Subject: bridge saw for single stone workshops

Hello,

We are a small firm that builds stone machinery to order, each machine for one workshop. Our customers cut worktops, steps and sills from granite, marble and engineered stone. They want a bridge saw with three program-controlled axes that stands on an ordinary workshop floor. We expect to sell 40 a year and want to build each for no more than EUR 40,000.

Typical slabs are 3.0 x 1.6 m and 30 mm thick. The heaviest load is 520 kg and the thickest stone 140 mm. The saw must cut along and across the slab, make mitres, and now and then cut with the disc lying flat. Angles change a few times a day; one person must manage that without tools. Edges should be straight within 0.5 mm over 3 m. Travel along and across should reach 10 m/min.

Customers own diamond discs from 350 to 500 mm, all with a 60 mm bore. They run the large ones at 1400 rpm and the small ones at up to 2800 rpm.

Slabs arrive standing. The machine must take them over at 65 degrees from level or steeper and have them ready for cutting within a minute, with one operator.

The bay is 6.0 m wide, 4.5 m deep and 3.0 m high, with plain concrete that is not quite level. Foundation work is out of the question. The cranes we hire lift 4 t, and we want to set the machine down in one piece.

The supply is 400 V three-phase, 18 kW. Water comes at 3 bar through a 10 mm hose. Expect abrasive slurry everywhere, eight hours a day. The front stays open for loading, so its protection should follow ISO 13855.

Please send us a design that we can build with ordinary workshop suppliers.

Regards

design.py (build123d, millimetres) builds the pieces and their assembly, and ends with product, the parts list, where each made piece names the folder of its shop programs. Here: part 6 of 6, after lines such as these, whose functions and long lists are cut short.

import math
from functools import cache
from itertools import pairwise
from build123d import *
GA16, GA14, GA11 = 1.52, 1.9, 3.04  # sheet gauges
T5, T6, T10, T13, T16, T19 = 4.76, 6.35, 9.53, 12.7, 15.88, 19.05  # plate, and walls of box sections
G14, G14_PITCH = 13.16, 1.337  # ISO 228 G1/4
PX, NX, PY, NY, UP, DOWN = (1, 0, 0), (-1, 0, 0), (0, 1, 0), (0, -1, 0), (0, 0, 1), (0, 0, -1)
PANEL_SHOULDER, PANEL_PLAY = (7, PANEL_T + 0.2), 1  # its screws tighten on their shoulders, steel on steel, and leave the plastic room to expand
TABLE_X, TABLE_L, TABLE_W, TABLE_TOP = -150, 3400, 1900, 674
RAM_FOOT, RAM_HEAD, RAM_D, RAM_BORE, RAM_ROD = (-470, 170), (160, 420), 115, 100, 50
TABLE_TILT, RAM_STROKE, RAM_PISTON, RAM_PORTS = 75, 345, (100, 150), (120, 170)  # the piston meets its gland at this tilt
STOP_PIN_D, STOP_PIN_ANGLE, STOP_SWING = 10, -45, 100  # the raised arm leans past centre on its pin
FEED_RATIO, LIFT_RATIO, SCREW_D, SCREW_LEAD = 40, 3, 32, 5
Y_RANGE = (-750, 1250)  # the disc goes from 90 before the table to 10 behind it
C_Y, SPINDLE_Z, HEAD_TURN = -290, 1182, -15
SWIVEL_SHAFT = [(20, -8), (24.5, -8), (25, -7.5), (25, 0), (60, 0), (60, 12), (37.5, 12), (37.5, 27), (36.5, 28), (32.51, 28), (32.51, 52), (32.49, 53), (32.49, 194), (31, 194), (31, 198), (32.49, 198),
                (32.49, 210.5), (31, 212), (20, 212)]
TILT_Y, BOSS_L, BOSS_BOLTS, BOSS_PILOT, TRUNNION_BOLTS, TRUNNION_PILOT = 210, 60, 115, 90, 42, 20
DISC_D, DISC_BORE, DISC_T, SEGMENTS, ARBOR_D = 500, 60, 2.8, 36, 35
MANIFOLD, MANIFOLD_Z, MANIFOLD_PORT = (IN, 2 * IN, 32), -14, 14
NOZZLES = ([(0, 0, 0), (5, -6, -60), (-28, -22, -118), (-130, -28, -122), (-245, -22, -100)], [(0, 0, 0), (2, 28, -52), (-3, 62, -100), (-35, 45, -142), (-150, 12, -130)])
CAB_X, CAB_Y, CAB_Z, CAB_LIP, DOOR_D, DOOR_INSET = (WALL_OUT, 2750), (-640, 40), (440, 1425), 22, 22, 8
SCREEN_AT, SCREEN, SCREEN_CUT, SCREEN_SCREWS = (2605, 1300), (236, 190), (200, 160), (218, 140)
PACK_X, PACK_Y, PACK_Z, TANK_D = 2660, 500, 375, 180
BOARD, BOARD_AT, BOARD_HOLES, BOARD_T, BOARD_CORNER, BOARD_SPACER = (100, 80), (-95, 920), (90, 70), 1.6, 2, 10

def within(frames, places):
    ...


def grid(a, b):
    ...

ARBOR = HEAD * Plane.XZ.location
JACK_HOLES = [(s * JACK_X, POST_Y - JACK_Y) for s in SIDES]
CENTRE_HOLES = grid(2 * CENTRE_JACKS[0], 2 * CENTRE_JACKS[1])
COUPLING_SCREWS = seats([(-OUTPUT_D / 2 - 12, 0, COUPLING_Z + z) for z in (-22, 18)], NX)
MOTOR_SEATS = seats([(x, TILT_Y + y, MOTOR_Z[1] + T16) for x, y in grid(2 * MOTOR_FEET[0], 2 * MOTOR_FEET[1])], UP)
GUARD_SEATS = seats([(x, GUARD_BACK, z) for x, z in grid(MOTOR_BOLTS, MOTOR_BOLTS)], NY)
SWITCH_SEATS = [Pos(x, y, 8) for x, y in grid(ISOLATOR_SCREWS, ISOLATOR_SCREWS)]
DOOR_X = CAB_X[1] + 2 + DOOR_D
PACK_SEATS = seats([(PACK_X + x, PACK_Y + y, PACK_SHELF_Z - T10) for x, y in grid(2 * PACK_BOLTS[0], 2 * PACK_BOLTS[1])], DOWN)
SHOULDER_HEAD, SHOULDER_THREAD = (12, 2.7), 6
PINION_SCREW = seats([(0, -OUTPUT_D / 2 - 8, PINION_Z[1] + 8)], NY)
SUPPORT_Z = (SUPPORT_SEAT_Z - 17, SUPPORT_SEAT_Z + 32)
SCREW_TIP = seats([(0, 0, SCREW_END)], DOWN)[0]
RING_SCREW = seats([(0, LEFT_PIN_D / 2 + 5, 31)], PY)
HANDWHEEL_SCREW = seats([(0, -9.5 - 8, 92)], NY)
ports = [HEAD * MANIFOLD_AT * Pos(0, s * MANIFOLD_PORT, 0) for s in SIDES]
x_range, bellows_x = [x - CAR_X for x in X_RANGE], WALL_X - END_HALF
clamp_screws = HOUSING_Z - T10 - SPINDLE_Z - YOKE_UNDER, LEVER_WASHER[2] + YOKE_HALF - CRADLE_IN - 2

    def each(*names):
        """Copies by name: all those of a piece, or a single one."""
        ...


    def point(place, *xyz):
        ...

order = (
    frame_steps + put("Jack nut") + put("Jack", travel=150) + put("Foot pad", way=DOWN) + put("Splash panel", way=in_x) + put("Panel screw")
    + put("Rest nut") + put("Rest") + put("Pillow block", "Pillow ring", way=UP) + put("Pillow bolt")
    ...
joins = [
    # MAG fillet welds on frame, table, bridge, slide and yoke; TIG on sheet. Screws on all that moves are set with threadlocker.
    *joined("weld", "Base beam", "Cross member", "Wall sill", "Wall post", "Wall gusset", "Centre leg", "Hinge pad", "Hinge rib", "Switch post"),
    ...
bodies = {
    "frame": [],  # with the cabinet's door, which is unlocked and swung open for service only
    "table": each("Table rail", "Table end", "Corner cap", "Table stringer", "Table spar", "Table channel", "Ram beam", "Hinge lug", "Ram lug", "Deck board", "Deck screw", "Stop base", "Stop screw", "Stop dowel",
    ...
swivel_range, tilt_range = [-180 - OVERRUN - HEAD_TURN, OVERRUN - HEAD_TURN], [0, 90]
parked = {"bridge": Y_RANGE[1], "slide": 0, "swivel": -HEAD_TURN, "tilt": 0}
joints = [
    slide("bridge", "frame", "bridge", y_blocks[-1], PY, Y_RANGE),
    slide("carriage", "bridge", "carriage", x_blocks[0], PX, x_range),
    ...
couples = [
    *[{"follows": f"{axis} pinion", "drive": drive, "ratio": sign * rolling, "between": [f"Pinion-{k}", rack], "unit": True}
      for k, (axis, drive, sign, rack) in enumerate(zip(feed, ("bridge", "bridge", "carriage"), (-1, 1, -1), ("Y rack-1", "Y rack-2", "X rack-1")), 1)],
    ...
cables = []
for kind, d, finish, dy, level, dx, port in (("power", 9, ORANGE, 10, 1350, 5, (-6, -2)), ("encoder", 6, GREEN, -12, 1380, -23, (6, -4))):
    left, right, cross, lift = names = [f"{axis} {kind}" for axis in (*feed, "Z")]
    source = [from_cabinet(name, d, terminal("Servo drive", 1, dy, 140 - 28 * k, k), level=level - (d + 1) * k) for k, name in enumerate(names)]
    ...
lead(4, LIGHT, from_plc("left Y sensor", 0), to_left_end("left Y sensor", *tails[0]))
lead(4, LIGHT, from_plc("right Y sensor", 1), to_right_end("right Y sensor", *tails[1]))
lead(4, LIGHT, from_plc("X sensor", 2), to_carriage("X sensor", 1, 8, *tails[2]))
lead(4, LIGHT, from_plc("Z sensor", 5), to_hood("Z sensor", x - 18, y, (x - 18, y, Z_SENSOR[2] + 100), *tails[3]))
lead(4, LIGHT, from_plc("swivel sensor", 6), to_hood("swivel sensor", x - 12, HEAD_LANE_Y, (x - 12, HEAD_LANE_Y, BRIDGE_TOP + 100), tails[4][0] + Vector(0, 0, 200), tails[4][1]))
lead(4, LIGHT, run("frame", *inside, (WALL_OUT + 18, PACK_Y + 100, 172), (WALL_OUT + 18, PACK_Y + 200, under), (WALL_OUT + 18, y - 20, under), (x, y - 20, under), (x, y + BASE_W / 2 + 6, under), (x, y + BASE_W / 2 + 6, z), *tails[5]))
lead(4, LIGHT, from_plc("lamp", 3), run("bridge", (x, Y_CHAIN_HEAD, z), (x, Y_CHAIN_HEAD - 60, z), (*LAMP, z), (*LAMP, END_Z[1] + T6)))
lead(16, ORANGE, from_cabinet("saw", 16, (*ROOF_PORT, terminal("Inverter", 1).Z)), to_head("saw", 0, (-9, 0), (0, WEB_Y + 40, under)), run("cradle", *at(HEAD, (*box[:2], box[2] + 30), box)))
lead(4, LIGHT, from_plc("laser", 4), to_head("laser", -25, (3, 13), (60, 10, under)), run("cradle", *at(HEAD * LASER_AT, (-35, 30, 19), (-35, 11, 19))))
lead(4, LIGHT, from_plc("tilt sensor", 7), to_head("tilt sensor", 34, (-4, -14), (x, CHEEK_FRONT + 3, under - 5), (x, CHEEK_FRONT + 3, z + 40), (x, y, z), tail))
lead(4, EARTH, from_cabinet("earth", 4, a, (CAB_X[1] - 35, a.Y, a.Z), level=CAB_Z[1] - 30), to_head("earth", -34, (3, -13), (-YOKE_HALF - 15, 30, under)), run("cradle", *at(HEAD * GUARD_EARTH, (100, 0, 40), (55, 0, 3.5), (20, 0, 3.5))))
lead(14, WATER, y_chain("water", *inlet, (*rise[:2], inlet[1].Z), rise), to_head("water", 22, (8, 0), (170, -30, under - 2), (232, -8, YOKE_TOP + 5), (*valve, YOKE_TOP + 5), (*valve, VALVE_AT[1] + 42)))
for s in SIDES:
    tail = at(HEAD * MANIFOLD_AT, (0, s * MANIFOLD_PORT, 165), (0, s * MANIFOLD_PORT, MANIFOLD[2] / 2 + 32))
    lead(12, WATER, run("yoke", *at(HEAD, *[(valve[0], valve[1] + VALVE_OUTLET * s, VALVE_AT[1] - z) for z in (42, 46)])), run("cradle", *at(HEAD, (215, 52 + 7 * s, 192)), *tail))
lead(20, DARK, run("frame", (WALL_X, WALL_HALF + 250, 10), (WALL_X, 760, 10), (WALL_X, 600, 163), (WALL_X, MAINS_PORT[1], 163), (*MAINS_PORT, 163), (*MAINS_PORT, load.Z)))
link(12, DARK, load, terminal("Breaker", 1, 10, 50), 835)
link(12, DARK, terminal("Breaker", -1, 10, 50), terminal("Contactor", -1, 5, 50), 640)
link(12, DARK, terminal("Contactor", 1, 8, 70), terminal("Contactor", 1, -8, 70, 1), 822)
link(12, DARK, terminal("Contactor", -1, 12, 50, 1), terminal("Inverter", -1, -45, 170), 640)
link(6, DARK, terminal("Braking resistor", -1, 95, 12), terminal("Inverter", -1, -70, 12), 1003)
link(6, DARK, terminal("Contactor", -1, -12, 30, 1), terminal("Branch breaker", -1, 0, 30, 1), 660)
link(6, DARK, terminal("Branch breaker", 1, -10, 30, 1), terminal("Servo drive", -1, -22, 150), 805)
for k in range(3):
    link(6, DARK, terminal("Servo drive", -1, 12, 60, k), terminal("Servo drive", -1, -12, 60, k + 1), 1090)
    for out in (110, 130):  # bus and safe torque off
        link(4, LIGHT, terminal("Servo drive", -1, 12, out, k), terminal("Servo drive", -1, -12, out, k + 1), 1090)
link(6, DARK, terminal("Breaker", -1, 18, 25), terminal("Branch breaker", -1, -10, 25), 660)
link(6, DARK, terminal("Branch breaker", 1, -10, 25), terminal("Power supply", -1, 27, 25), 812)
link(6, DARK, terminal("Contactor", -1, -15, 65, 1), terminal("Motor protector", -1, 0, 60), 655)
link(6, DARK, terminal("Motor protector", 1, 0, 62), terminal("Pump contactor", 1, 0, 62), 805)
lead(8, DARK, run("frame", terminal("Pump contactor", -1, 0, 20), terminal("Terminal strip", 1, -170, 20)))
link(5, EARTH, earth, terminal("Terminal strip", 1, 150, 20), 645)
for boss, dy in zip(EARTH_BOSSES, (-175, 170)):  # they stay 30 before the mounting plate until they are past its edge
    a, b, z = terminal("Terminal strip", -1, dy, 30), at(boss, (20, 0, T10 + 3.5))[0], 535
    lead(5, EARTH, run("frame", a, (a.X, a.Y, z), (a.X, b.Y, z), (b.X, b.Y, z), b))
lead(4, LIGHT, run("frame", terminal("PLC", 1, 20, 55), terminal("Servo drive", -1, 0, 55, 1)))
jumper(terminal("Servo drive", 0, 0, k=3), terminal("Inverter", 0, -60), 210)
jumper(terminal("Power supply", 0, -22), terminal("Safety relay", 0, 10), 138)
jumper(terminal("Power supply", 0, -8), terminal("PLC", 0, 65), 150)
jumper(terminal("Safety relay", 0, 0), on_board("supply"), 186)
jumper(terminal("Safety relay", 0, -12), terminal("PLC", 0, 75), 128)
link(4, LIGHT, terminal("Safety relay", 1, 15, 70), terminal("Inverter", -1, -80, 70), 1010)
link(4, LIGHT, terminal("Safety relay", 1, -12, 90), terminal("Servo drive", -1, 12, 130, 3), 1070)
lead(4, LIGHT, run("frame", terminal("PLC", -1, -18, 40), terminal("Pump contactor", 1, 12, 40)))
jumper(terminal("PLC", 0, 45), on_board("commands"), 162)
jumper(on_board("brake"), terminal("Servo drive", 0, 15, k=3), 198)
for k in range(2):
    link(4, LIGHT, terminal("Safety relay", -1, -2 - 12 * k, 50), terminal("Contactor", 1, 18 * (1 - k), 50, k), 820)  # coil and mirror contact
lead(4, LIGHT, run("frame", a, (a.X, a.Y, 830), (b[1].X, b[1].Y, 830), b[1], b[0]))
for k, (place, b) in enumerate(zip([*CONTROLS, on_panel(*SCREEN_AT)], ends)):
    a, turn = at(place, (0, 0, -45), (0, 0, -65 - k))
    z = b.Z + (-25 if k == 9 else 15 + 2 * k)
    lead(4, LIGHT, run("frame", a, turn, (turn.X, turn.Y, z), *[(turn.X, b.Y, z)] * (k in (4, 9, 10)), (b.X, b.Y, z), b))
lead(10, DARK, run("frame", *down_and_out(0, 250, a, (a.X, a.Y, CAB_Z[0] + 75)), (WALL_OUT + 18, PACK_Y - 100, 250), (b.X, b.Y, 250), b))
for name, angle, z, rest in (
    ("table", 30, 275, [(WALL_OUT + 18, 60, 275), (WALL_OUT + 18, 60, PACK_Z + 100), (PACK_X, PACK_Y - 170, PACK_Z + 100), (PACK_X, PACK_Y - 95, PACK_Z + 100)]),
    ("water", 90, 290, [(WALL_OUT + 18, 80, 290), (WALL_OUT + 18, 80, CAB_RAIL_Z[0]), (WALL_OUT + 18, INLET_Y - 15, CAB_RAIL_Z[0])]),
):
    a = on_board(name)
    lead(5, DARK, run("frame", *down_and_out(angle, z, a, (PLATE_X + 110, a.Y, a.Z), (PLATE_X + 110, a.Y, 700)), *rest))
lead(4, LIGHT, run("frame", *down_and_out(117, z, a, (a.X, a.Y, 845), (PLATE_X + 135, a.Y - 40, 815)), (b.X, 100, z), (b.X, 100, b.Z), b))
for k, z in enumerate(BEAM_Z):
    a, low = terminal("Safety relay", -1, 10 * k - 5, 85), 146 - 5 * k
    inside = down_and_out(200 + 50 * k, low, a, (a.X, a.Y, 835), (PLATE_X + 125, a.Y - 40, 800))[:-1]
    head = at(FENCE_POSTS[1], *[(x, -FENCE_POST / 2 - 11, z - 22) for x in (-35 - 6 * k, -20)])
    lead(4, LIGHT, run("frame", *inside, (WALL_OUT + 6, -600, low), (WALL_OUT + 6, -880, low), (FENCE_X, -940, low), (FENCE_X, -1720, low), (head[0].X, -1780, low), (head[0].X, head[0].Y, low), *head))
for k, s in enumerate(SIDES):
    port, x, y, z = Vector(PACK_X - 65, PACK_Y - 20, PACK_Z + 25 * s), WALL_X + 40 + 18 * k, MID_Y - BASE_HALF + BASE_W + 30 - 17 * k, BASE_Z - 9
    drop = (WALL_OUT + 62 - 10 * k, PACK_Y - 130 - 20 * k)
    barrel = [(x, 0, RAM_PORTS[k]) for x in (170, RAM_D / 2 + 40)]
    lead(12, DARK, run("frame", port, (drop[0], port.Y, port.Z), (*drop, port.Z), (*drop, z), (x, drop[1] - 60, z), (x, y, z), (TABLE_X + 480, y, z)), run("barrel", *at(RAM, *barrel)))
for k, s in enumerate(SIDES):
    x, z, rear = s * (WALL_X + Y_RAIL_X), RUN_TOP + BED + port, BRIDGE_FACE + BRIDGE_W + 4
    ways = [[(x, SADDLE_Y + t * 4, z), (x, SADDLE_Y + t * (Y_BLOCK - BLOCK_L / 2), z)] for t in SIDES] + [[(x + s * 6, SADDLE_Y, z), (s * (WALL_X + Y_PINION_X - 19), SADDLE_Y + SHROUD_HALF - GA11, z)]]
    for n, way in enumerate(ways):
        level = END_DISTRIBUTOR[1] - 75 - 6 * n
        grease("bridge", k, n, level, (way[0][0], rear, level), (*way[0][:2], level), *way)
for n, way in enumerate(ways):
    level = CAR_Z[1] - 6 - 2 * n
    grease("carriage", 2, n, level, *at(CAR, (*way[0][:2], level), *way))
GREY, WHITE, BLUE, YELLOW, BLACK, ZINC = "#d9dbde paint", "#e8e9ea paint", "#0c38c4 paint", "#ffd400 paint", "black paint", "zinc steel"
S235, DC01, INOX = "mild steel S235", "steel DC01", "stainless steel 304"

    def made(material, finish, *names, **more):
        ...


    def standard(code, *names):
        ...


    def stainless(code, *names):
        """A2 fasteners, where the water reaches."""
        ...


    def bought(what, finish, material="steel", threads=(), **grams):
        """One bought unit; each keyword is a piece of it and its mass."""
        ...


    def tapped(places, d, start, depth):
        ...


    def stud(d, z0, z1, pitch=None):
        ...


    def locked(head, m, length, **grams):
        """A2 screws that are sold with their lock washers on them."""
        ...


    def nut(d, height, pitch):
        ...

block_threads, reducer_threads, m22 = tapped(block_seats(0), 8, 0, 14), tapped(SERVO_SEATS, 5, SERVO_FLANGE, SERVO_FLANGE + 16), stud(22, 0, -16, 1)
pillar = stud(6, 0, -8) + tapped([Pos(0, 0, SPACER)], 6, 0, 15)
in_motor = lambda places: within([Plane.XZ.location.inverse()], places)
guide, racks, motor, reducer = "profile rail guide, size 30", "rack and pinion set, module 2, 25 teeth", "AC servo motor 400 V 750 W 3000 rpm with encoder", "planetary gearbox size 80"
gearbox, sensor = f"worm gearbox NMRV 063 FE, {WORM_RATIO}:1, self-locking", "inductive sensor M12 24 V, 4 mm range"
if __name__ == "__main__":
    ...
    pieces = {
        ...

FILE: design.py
        **made(S235, GREY, "Rest pad", threads=tapped([Pos(0, 0, T19)], 20, 0, T19)),
        **made(S235, GREY, "Foot plate", threads=tapped([Pos(*h, T19) for h in JACK_HOLES], 20, 0, T19)),
        **made(S235, GREY, "Centre plate", threads=tapped([Pos(*h, T19) for h in CENTRE_HOLES], 20, 0, T19)),
        **made(S235, WHITE, "Front post", "Rear post", "Leaf stile", "Leaf rail"),
        **made(S235, ZINC, "Stop base", "Stop arm", "Mounting plate"),
        **made(S235, BLACK, "Post shoe"),
        **made(DC01, WHITE, "Runway cap", "Left hood side", "Right hood side", "Motor cover"),
        **made(DC01, GREY, "Left end cover", "Right end cover", "Left end lid", "Right end lid", "Left end back", "Right end back", "Left carriage cover", "Right carriage cover", "Chain tray"),
        **made(DC01, "#d3d6cd paint", "Cabinet shell", "Cabinet roof", "Cabinet floor", "Cabinet door"),
        **made(DC01, BLUE, "Hood front"),
        **made(DC01, YELLOW, "Yellow cover"),
        **made("steel C45", ZINC, "Pivot pin", "Swivel housing", "Index plate"),
        **made("alloy steel 42CrMo4", ZINC, "Trunnion"),
        **made("steel C45", ZINC, "Swivel shaft", threads=stud(65, SWIVEL_SHAFT[-4][1], SWIVEL_SHAFT[-1][1], 2)),
        **made("aluminium 6061-T6", "aluminium", "Tilt boss", "Screw lantern"),
        **made("phosphor bronze", "bronze", "Tilt bush"),
        **made(INOX, "stainless steel", "Inner flange", "Outer flange", "Guard back", "Guard rim", "Guard cover", "Arbor cap", "Fringe strip"),
        **made("brass C360", "brass", "Manifold"),
        **made("rubber", "black rubber", "Fringe"),
        **made("ABS", "#dcdde0 plastic", "Splash panel"),
        **made("plywood", "#f5c800 paint", "Deck board"),
        **made("FR4", "green", "Interface board"),
        **standard("ISO4762 M8x25", "Y rail screw", "X rail screw", "Z rail screw", "Nut screw"),
        **standard("ISO4762 M8x30", "Y block screw", "X block screw", "Support screw", "Cabinet bolt"), **stainless("ISO4762 M8x30", "Yoke screw", "Trunnion screw"),
        **standard("ISO4762 M6x30", "X rack screw"), **standard("ISO4762 M8x35", "Housing screw"), **standard("ISO4762 M10x35", "Lantern screw"), **standard("ISO4762 M5x35", "Distributor screw"),
        **standard("ISO4762 M8x80", "Z block screw"), **standard("ISO4762 M6x25", "Reducer screw", "Y rack screw"), **standard("ISO4762 M5x20", "Servo screw"), **stainless("ISO4762 M10x35", "Motor screw"),
        **stainless("ISO4762 M4x30", "Manifold screw"), **standard("ISO4762 M4x10", "Lamp screw"), **stainless("ISO4762 M4x8", "Laser screw"), **standard("ISO4762 M3x6", "Board screw"),
        **stainless("ISO7380 M5x12", "Chain screw"), **standard("ISO4032 M5", "Chain nut"), **standard("ISO7380 M4x8", "Hinge screw"), **standard("CLINCH M4", "Clinch nut"),
        **stainless("ISO7380 M4x10", "Fringe screw"), **standard("ISO7380 M4x10", "Beam screw", "Device screw", "Filter screw", "Screen screw"), **standard("ISO7380 M4x16", "Switch screw"),
        **stainless("ISO7380 M6x10", "Earth screw"), **stainless("ISO7380 M8x20", "Arm screw"), **stainless("ISO7380 M6x25", "Stop screw"),
        **locked("button head", 5, 12, End_screw=3, Cover_screw=3, Hood_screw=3), **locked("button head", 8, 20, Guard_screw=12), **locked("socket cap", 6, 12, Leaf_screw=6),
        **locked("button head", 6, 12, Yellow_screw=4), **locked("button head", 6, 10, Tray_screw=4), **locked("hexagon head", 6, 12, Shoe_bolt=5),
        **bought(f"shoulder screw M5 with low socket head, shoulder {PANEL_SHOULDER[0]} x {PANEL_SHOULDER[1]}, A2", "stainless steel", INOX, stud(5, 0, -SHOULDER_THREAD), Panel_screw=5),
        **stainless("ISO10642 M6x30", "Deck screw"), **stainless("ISO10642 M8x25", "Index screw"), **stainless("ISO10642 M8x35", "Boss screw"),
        **stainless("ISO4017 M10x35", "Tilt stop"), **stainless("ISO4017 M14x30", "Flange bolt"), **stainless("ROD M10x40", "Gearbox stud"), **stainless("ISO4032 M10", "Gearbox nut", "Tilt stop nut"),
        **standard("ISO4017 M20x140", "Jack"), **standard("ISO4017 M14x35", "Pillow bolt"), **standard("ISO4017 M8x25", "Pack bolt"), **standard("ISO4017 M16x60", "Stop bolt"),
        **standard("ISO4017 M10x25", "End bolt", "Buffer bolt"), **standard("ISO4032 M20", "Jack nut", "Rest nut"), **standard("ROD M20x200", "Rest"),
        **standard("ISO7089 M16", "Stop washer"), **standard("DIN137 M24", "Stop spring"), **standard("DIN137 M10", "Wave washer"), **standard("DIN137 M6", "Lock washer"), **standard("ISO4026 M6x8", "Pinion screw", "Handwheel screw"), **standard("ISO4026 M6x12", "Coupling screw"),
        **standard("ISO2338 10x26", "Stop dowel"), **standard("ISO2338 16x28", "Swivel stop"), **standard("ISO2338 25x75", "Left pivot"), **standard("ISO2338 4x35", "Tilt pointer"),
        **standard("ISO4026 M6x5", "Ring screw"), **standard("ORING 80x2.5", "Tilt seal"),
        "Circlip": {"bought": "circlip DIN 471 40 x 1.75", "finish": "blackened steel", "material": "spring steel", "grams": 6, "flexible": True},
        **bought("ring terminal M6 for the earth wire", "tin", "copper", Earth_lug=3),
        **bought("parallel key DIN 6885 A 8 x 7 x 70", "steel", Trunnion_key=30),
        **bought("spacer sleeve 16.5 x 24 x 16.5, hardened", ZINC, Stop_sleeve=30), **bought("support washer DIN 988 40 x 56 x 3", ZINC, Hinge_spacer=28), **bought("spacer sleeve 40 x 56 x 14", ZINC, Hinge_sleeve=130),
        **bought("edge strip for 3 mm sheet", "black rubber", "rubber EPDM", Edge_strip=8), **bought("edge strip for 2 mm sheet", "black rubber", "rubber EPDM", End_strip=10),
        **bought("shaft end washer 10.5 x 40 x 4", ZINC, End_washer=37), **bought("shaft end washer 10.5 x 50 x 5", ZINC, Buffer_washer=74),
        **bought("friction washer 17 x 38 x 2", "brass", "brass", Friction_washer=15), **bought("heavy washer DIN 6340 17 x 45 x 6, hardened", ZINC, Lever_washer=64),
        **bought("filled epoxy resin for bedding", "dark grey plastic", "epoxy resin", Y_rail_bed=285, X_rail_bed=490, Block_bed=13),
        **bought("progressive grease distributor with nipple and 4 mm pipes", ZINC, Distributor=600), **bought("grease nipple DIN 71412 M6", ZINC, "steel", stud(6, 0, -5.5), Grease_nipple=3),
        **bought("flange bearing UCFL205, sealed", GREY, "cast iron", Flange_bearing=450), **bought("flange bearing UCFL205, sealed", "steel", "steel", tapped(RING_SCREW, 6, 0.5, 5), Flange_ring=200),
        **bought("polyurethane ring buffer 37 x 50 x 30", "#c9a23c rubber", "rubber", Z_buffer=30),
        **bought(guide, "steel", "steel", block_threads, Y_block=880, Y_rail=11400), **bought(guide, "steel", "steel", block_threads, X_block=880, X_rail=19700),
        **bought(guide, "steel", "steel", block_threads, Z_block=880, Z_rail=3200),
        **bought(racks, "blackened steel", "steel", tapped(PINION_SCREW, 6, -1, 8), Pinion=380, Y_rack=9200, X_rack=14900),
        **bought(f"{reducer}, {FEED_RATIO}:1", "aluminium", "steel", reducer_threads, Feed_reducer=1700, Feed_output=900, Feed_input=200),
        **bought(f"{reducer}, {LIFT_RATIO}:1", "aluminium", "steel", reducer_threads, Lift_reducer=1700, Lift_output=900, Lift_input=200),
        **bought(motor, BLACK, "aluminium", Feed_motor=2100, Feed_rotor=800),
        **bought(f"{motor} (absolute) and 24 V brake", BLACK, "aluminium", Lift_motor=2900, Lift_rotor=800),
        **bought("ball screw 32 x 5 with flange nut", "steel", "steel", stud(25, SUPPORT_Z[1], SUPPORT_Z[1] + 22, 1.5) + tapped([SCREW_TIP], 10, 0, 25), Ball_screw=3400, Ball_nut=650),
        **bought("screw support bearing FK25", "blackened steel", Screw_support=1200, Support_ring=300),
        **bought("locknut M25 x 1.5 with locking screw", "steel", "steel", nut(25, 18, 1.5), Screw_locknut=80),
        **bought("locknut KMK13 M65 x 2 with locking screw", "steel", "steel", nut(65, 14, 2), Swivel_nut=240),
        **bought("backlash-free elastomer jaw coupling 20 / 20 with keyway", "steel", "steel", tapped(COUPLING_SCREWS, 6, -2, 12), Coupling=750),
        **bought("taper roller bearing 32013", "steel", Bearing_cup=200, Bearing_cone=440),
        **bought("shaft seal 75 x 100 x 10", "black rubber", "rubber NBR", Swivel_seal=45),
        **bought("pillow block bearing UCP208", GREY, "cast iron", Pillow_block=1500, Pillow_ring=400),
        **bought(f"hydraulic cylinder 100 / 50 x {RAM_STROKE} with double counterbalance valve", BLACK, Cylinder_barrel=17000, Cylinder_rod=12000),
        **bought("hydraulic power pack 400 V 1.5 kW with 24 V valve, relief set to 60 bar", "#1c1c22 paint", "steel", tapped(within([Pos(-PACK_X, -PACK_Y, -PACK_Z)], PACK_SEATS), 8, T10, T10 + 20), Power_pack=28000),
        **bought("rubber buffer 40 x 30, M8", "black rubber", "rubber", stud(8, 0, -10), Y_buffer=55), **bought("rubber buffer 40 x 30, M8", "black rubber", "rubber", stud(8, 0, -10), X_buffer=55),
        **{n: bought(sensor, "chrome", "brass", stud(12, 0, -30, 1), one=30)["one"] for n in ("Home sensor", "Z sensor", "Swivel sensor", "Table sensor")},
        **bought(sensor, "chrome", "brass", stud(12, 0, -T19, 1), Tilt_sensor=30),
        **bought("way cover bellows, coated fabric", "#142f9a fabric", "fabric", Front_bellows=2400, Rear_bellows=2600, Left_bellows=3300, Right_bellows=3200, Lower_bellows=350, Upper_bellows=450),
        **bought("cable chain 100 x 50", "#2c2c33 plastic", "PA6", Y_chain=3300), **bought("cable chain 100 x 50", "#8d8f9a plastic", "PA6", X_chain=4600),
        **bought("end bracket for cable chain 100 x 50", "#2c2c33 plastic", "PA6", Chain_end=90),
        **bought(gearbox, "#a9a6a2 paint", "aluminium", Worm_gearbox=3600),
        **bought(gearbox, "#a9a6a2 paint", "phosphor bronze", Worm_wheel=2000), **bought(gearbox, "steel", Worm=600),
        **bought("solid handwheel 180 with handle", "black plastic", "bakelite", tapped(HANDWHEEL_SCREW, 6, -2, 8), Handwheel=700),
        **bought("index plunger M20 x 1.5, taper pin 10, with rest position", "black plastic", "steel", stud(20, 0, 1 - T19, 1.5), Index_plunger=130),
        **bought("adjustable clamp lever with M16 pressure screw", "black plastic", "steel", stud(16, 20, -22), Clamp_lever=380),
        **bought("adjustable clamp lever with M16 screw", "black plastic", "steel", stud(16, 0, -clamp_screws[1]), Tilt_lever=380),
        **bought("star knob M6 x 12", "black plastic", "PA6", stud(6, 0, -12), Guard_knob=18), **bought("star knob M6 x 12", "black plastic", "PA6", stud(6, 0, -12), Stop_knob=18),
        **bought("hexagon spacer M6 x 60", "stainless steel", INOX, pillar, Guard_pillar=38), **bought("hexagon spacer M6 x 60", "stainless steel", INOX, pillar, Yellow_spacer=38),
        **bought("hexagon spacer M3 x 10", "brass", "brass", stud(3, 0, -6) + tapped([Pos(0, 0, BOARD_SPACER)], 3, 0, 7.5), Board_spacer=2),
        **bought("spacer sleeve 8.4 x 20 x 15", ZINC, Plate_spacer=30),
        **bought("saw motor 400 V 13.2 kW S6, 1400 / 2800 rpm", "#b9bbbd paint", "aluminium", tapped(in_motor(MOTOR_SEATS), 10, T16, T16 + 22) + tapped(in_motor(GUARD_SEATS), 8, T6, T6 + 18), Saw_motor=42000),
        **bought("saw motor 400 V 13.2 kW S6, 1400 / 2800 rpm", "steel", "steel", stud(30, 8, 35, 2), Saw_rotor=16000),
        **bought("diamond disc 500 x 60", "#f0f0f0 paint", Disc=4300),
        **bought("arbor nut M30 x 2, left-hand", "stainless steel", INOX, nut(30, 14, 2), Arbor_nut=120),  # the cut tightens it; its thread is listed without a hand
        **bought("jointed coolant hose G1/4, 16 beads", "#1259a8 plastic", "acetal (POM)", stud(G14, 0, 9, G14_PITCH), Front_nozzle=70),
        **bought("jointed coolant hose G1/4, 15 beads", "#1259a8 plastic", "acetal (POM)", stud(G14, 0, 9, G14_PITCH), Rear_nozzle=65),
        **bought("push-on hose tail G1/4 x 8", "copper", "brass", stud(G14, 0, -9, G14_PITCH), Hose_tail=25),
        **bought("ball valve with one 10 mm and two 8 mm screwed hose unions and mounting stud", "brass", "brass", stud(10, 0, -14), Water_valve=350),
        **bought("solenoid water valve 24 V with 10 mm screwed hose unions, pressure switch and hand lever", "brass", "brass", stud(10, 0, -14), Water_inlet=600),
        **bought("line laser 24 V 5 mW", BLACK, "aluminium", Line_laser=120),
        **bought("welded wire mesh 50 x 100 x 2.5", WHITE, S235, Mesh=1500),
        **bought("tube plug 2 inch square", "black plastic", "LDPE", Post_plug=15),
        **bought("safety light beam 24 V, sender or receiver", "#f0a800 plastic", "ABS", Light_beam=150),
        **bought("deflecting mirror in its holder", "#f0a800 plastic", "ABS", Beam_mirror=120),
        **bought("signal lamp 24 V 3 W", "#e9e6f0 plastic", "PC", Signal_lamp=350),
        **bought("servo drive 400 V 0.75 kW, 2.4 A, 7 A peak, safe torque off", "dark grey plastic", "ABS", Servo_drive=1600),
        **bought("frequency inverter 400 V 15 kW 32 A with brake chopper and safe torque off", "dark grey plastic", "ABS", Inverter=6500),
        **bought("braking resistor 40 ohm, 10 kJ a stop, in an aluminium case", "aluminium", "aluminium", Braking_resistor=600),
        **bought("PLC and motion controller 24 V with CAN", "grey plastic", "ABS", PLC=600),
        **bought("two-channel safety relay 24 V with instant and delayed contacts and monitored reset", "yellow plastic", "ABS", Safety_relay=300),
        **bought("power supply 400 V to 24 V 10 A", "aluminium", "aluminium", Power_supply=1100),
        **bought("main switch 400 V 63 A for panel mounting, with earth terminal", "grey plastic", "PA6", tapped(SWITCH_SEATS, 4, 8 + GA14, 20), Main_switch=400),
        **bought("circuit breaker (fuse) 400 V 10 A", "white plastic", "PA6", Branch_breaker=350), **bought("motor protection circuit breaker 400 V 4 A", "grey plastic", "PA6", Motor_protector=290),
        **bought("circuit breaker (fuse) 400 V 40 A", "white plastic", "PA6", Breaker=380),
        **bought("contactor 400 V 40 A, 24 V coil", "grey plastic", "PA6", Contactor=600), **bought("contactor 400 V 9 A, 24 V coil", "grey plastic", "PA6", Pump_contactor=350),
        **bought("terminal strip with earth bar", "grey plastic", "PA6", Terminal_strip=900),
        **bought("touch screen 24 V 15 W", "black plastic", "ABS", tapped([Pos(*h, 9) for h in grid(*SCREEN_SCREWS)], 4, 0, 9), Touch_panel=1500),
        **bought("touch screen 24 V 15 W", "#f6f4ff plastic", "glass", Panel_glass=100),
        **bought("push button switch 22 mm", "black plastic", "PA6", m22, Push_button=40), **bought("pilot lamp 22 mm 24 V", "#f0ecff plastic", "PC", m22, Pilot_lamp=30),
        **bought("selector switch 22 mm", "black plastic", "PA6", m22, Selector=45), **bought("panel ammeter 48 x 48", "#aab4bc plastic", "PC", m22, Ammeter=70),
        **bought("emergency stop switch 22 mm, two channels", "#d01818 plastic", "PA6", m22, Stop_button=70), **bought("yellow collar 60 for a stop button", "#f0b000 plastic", "ABS", Stop_collar=5),
        **bought("lockable rotary handle 64 x 64", "#201416 plastic", "PA6", Isolator=80), **bought("panel nut M22 x 1", "black plastic", "PA6", nut(22, 6, 1), Panel_nut=2),
        **bought("filter fan 24 V 15 W, 120 m3/h", "grey plastic", "ABS", Filter_fan=900), **bought("outlet filter 204", "grey plastic", "ABS", Outlet_filter=300),
        **bought("cable gland M63 x 1.5 with multiple seal", "grey plastic", "PA6", stud(63, 0, -14, 1.5), Gland=110), **bought("gland nut M63 x 1.5", "grey plastic", "PA6", nut(63, 7, 1.5), Gland_nut=15),
        **bought("foam door seal", "black rubber", "foam", Door_seal=25), **bought("cranked screw-on hinge 70", ZINC, S235, Door_hinge=130),
        **bought("screw lock M8 with double-bit head", "chrome", "steel", stud(8, CAB_X[1] - GA14 - DOOR_X, -36), Door_lock=35),
    }

    deck = SPINDLE_Z - DISC_D / 2 - TABLE_TOP  # from the disc's rim down to the deck
    mitre = round(SPINDLE_Z - (TILT_Y + DISC_D / 2) * math.sqrt(0.5) - TABLE_TOP)  # the same at 45 degrees
    product = {
        "name": "Emmedue Astra 3 Axis bridge saw",
        "yearly": 40,
        "pieces": pieces,
        "bodies": bodies,
        "joins": joins,
        "joints": joints,
        "couples": couples,
        "loops": [{"between": ["piston", "table"], "at": [TABLE_X, *RAM_HEAD], "axis": list(PX)}],

        "stops": [
            *[{"joint": "swivel", "at": a, "between": ["Swivel stop-1", "Index plate-1"]} for a in swivel_range],
            *[{"joint": "tilt", "at": a, "between": [f"Tilt stop-{k}", "Yoke web-1"]} for k, a in enumerate(tilt_range, 1)],
            *[{"joint": f"{side} stop", "at": a, "between": [f"Stop arm-{k}", f"Stop dowel-{k}"]} for k, side in enumerate(("left", "right"), 1) for a in (0, STOP_SWING)],
            {"joint": "table", "at": 0, "between": ["Table end-1", "Rest-2"]},
            {"joint": "table", "at": TABLE_TILT, "between": ["Cylinder rod-1", "Cylinder barrel-1"]},
        ],
        # bellows fold between two links; the chains bend likewise, their links drawn as one piece
        "slings": [
            *[[c, "frame", "bridge"] for c in each("Front bellows", "Rear bellows", "Y chain")], *[[c, "bridge", "carriage"] for c in each("Left bellows", "Right bellows")],
            *[[c, "carriage", "slide"] for c in each("Lower bellows", "Upper bellows")], ["X chain-1", "bridge", "carriage"],
        ],
        # 2.4 N m through 40:1 on a 25 mm pitch radius gives 3500 N a motor; through 3:1 and the 5 mm lead, 8100 N.
        "drives": [
            {"joint": "bridge", "by": ["Feed motor-2", "Feed rotor-2"], "rated": 7000, "peak": 10000, "speed": 167},  # with the left motor, which is geared to it electronically
            {"joint": "carriage", "by": ["Feed motor-3", "Feed rotor-3"], "rated": 3500, "peak": 5000, "speed": 167},
            {"joint": "slide", "by": ["Lift motor-1", "Lift rotor-1"], "rated": 8000, "peak": 16000, "speed": 10, "brake": True},
            {"joint": "spindle", "by": ["Saw motor-1", "Saw rotor-1"], "rated": 45, "peak": 90, "speed": 16800},
            {"joint": "table", "by": ["Cylinder barrel-1", "Cylinder rod-1"], "rated": 10000, "peak": 13000, "speed": 2, "brake": True},  # its brake is the counterbalance valve
        ],
        "tools": [{"on": "Disc-1", "at": point(ARBOR), "payload_kg": 50}],  # it carries nothing; this is the push of the cut
        "carries": [{"on": each("Deck board"), "newtons": 5200}],  # a granite slab 30 thick
        # Rails: 400 V three-phase 40 A from the mains, through main switch and breaker; 400 V 40 A behind two contactors in series; 24 V 10 A from the power supply.
        # Branch breakers of 10 A guard the power supply and the servo drives, and a motor protector the power pack.
        # Heat: about 600 W in the cabinet; the inverter has its own sink and fan, and the filter fan keeps the air 15 K over the shop's.
        # Saw motor 26 A: inverter, 16 mm lead. Four servo motors 2.4 A: one drive each, a 9 mm lead (with the slide's brake pair) and a 6 mm encoder lead.
        # Power pack 3.5 A: its own contactor, which the PLC closes only while the table moves. Brake, table valves and water valve: outputs of the interface board.
        # Earth: a core in each motor lead, and wires from the earth bar to the cabinet, its door and the disc's guard.
        # Home, Z, swivel, tilt and table sensors, the water's pressure switch, lamp and laser: PLC, a 4 mm lead each. Panel controls, screen and fan: PLC and 24 V.
        # Saw and feeds run only while the table sensor is made, and the saw only while the pressure switch is too.
        # Stop button and light beams: safety relay. At once it cuts the board's 24 V, which closes the brake and all valves, and orders the inverter and, by the PLC, the drives to stop;
        # the inverter brakes the disc in 2 s (24 N m, 7 kJ into the resistor). After 3 s it takes away the torque of all five and drops both contactors.
        # It closes again only when both have opened and the reset button is pressed.
        "cables": cables,
        "order": order,
        "show": [
            {"move": {"swivel": -HEAD_TURN, "bridge": -300, "carriage": x_range[0]}, "seconds": 0.9},
            {"move": {"slide": 4 - deck, "spindle": -720}, "seconds": 0.5, "steady": True},
            {"move": {"carriage": x_range[1], "spindle": -3600}, "seconds": 1.4, "steady": True},
            {"move": {"slide": 0, "swivel": -90 - HEAD_TURN, "carriage": 250}, "seconds": 0.6},
            {"move": {"bridge": Y_RANGE[0], "tilt": 45}, "seconds": 0.6},
            {"move": {"slide": 8 - mitre, "spindle": -4320}, "seconds": 0.4, "steady": True},
            {"move": {"bridge": parked["bridge"], "spindle": -6480}, "seconds": 1.1, "steady": True},
            {"move": {"slide": 0, "tilt": 0}, "seconds": 0.6},
            {"move": {"swivel": parked["swivel"], "left stop": STOP_SWING, "right stop": STOP_SWING}, "seconds": 0.6},
            {"move": {"table": TABLE_TILT}, "seconds": 1.1},
        ],
        "spec": {
            "size": [5450, 4080, 2710], "grams": 3300000, "volts": 400, "watts": 18000,
            "flows": [{"of": "water", "bar": 3, "in": point(port, 0, 0, MANIFOLD[2] / 2 + 24), "out": point(port * Pos(0, 0, -MANIFOLD[2] / 2), *nozzle[-1]), "bore": 4} for port, nozzle in zip(ports, NOZZLES)],
        },
    }
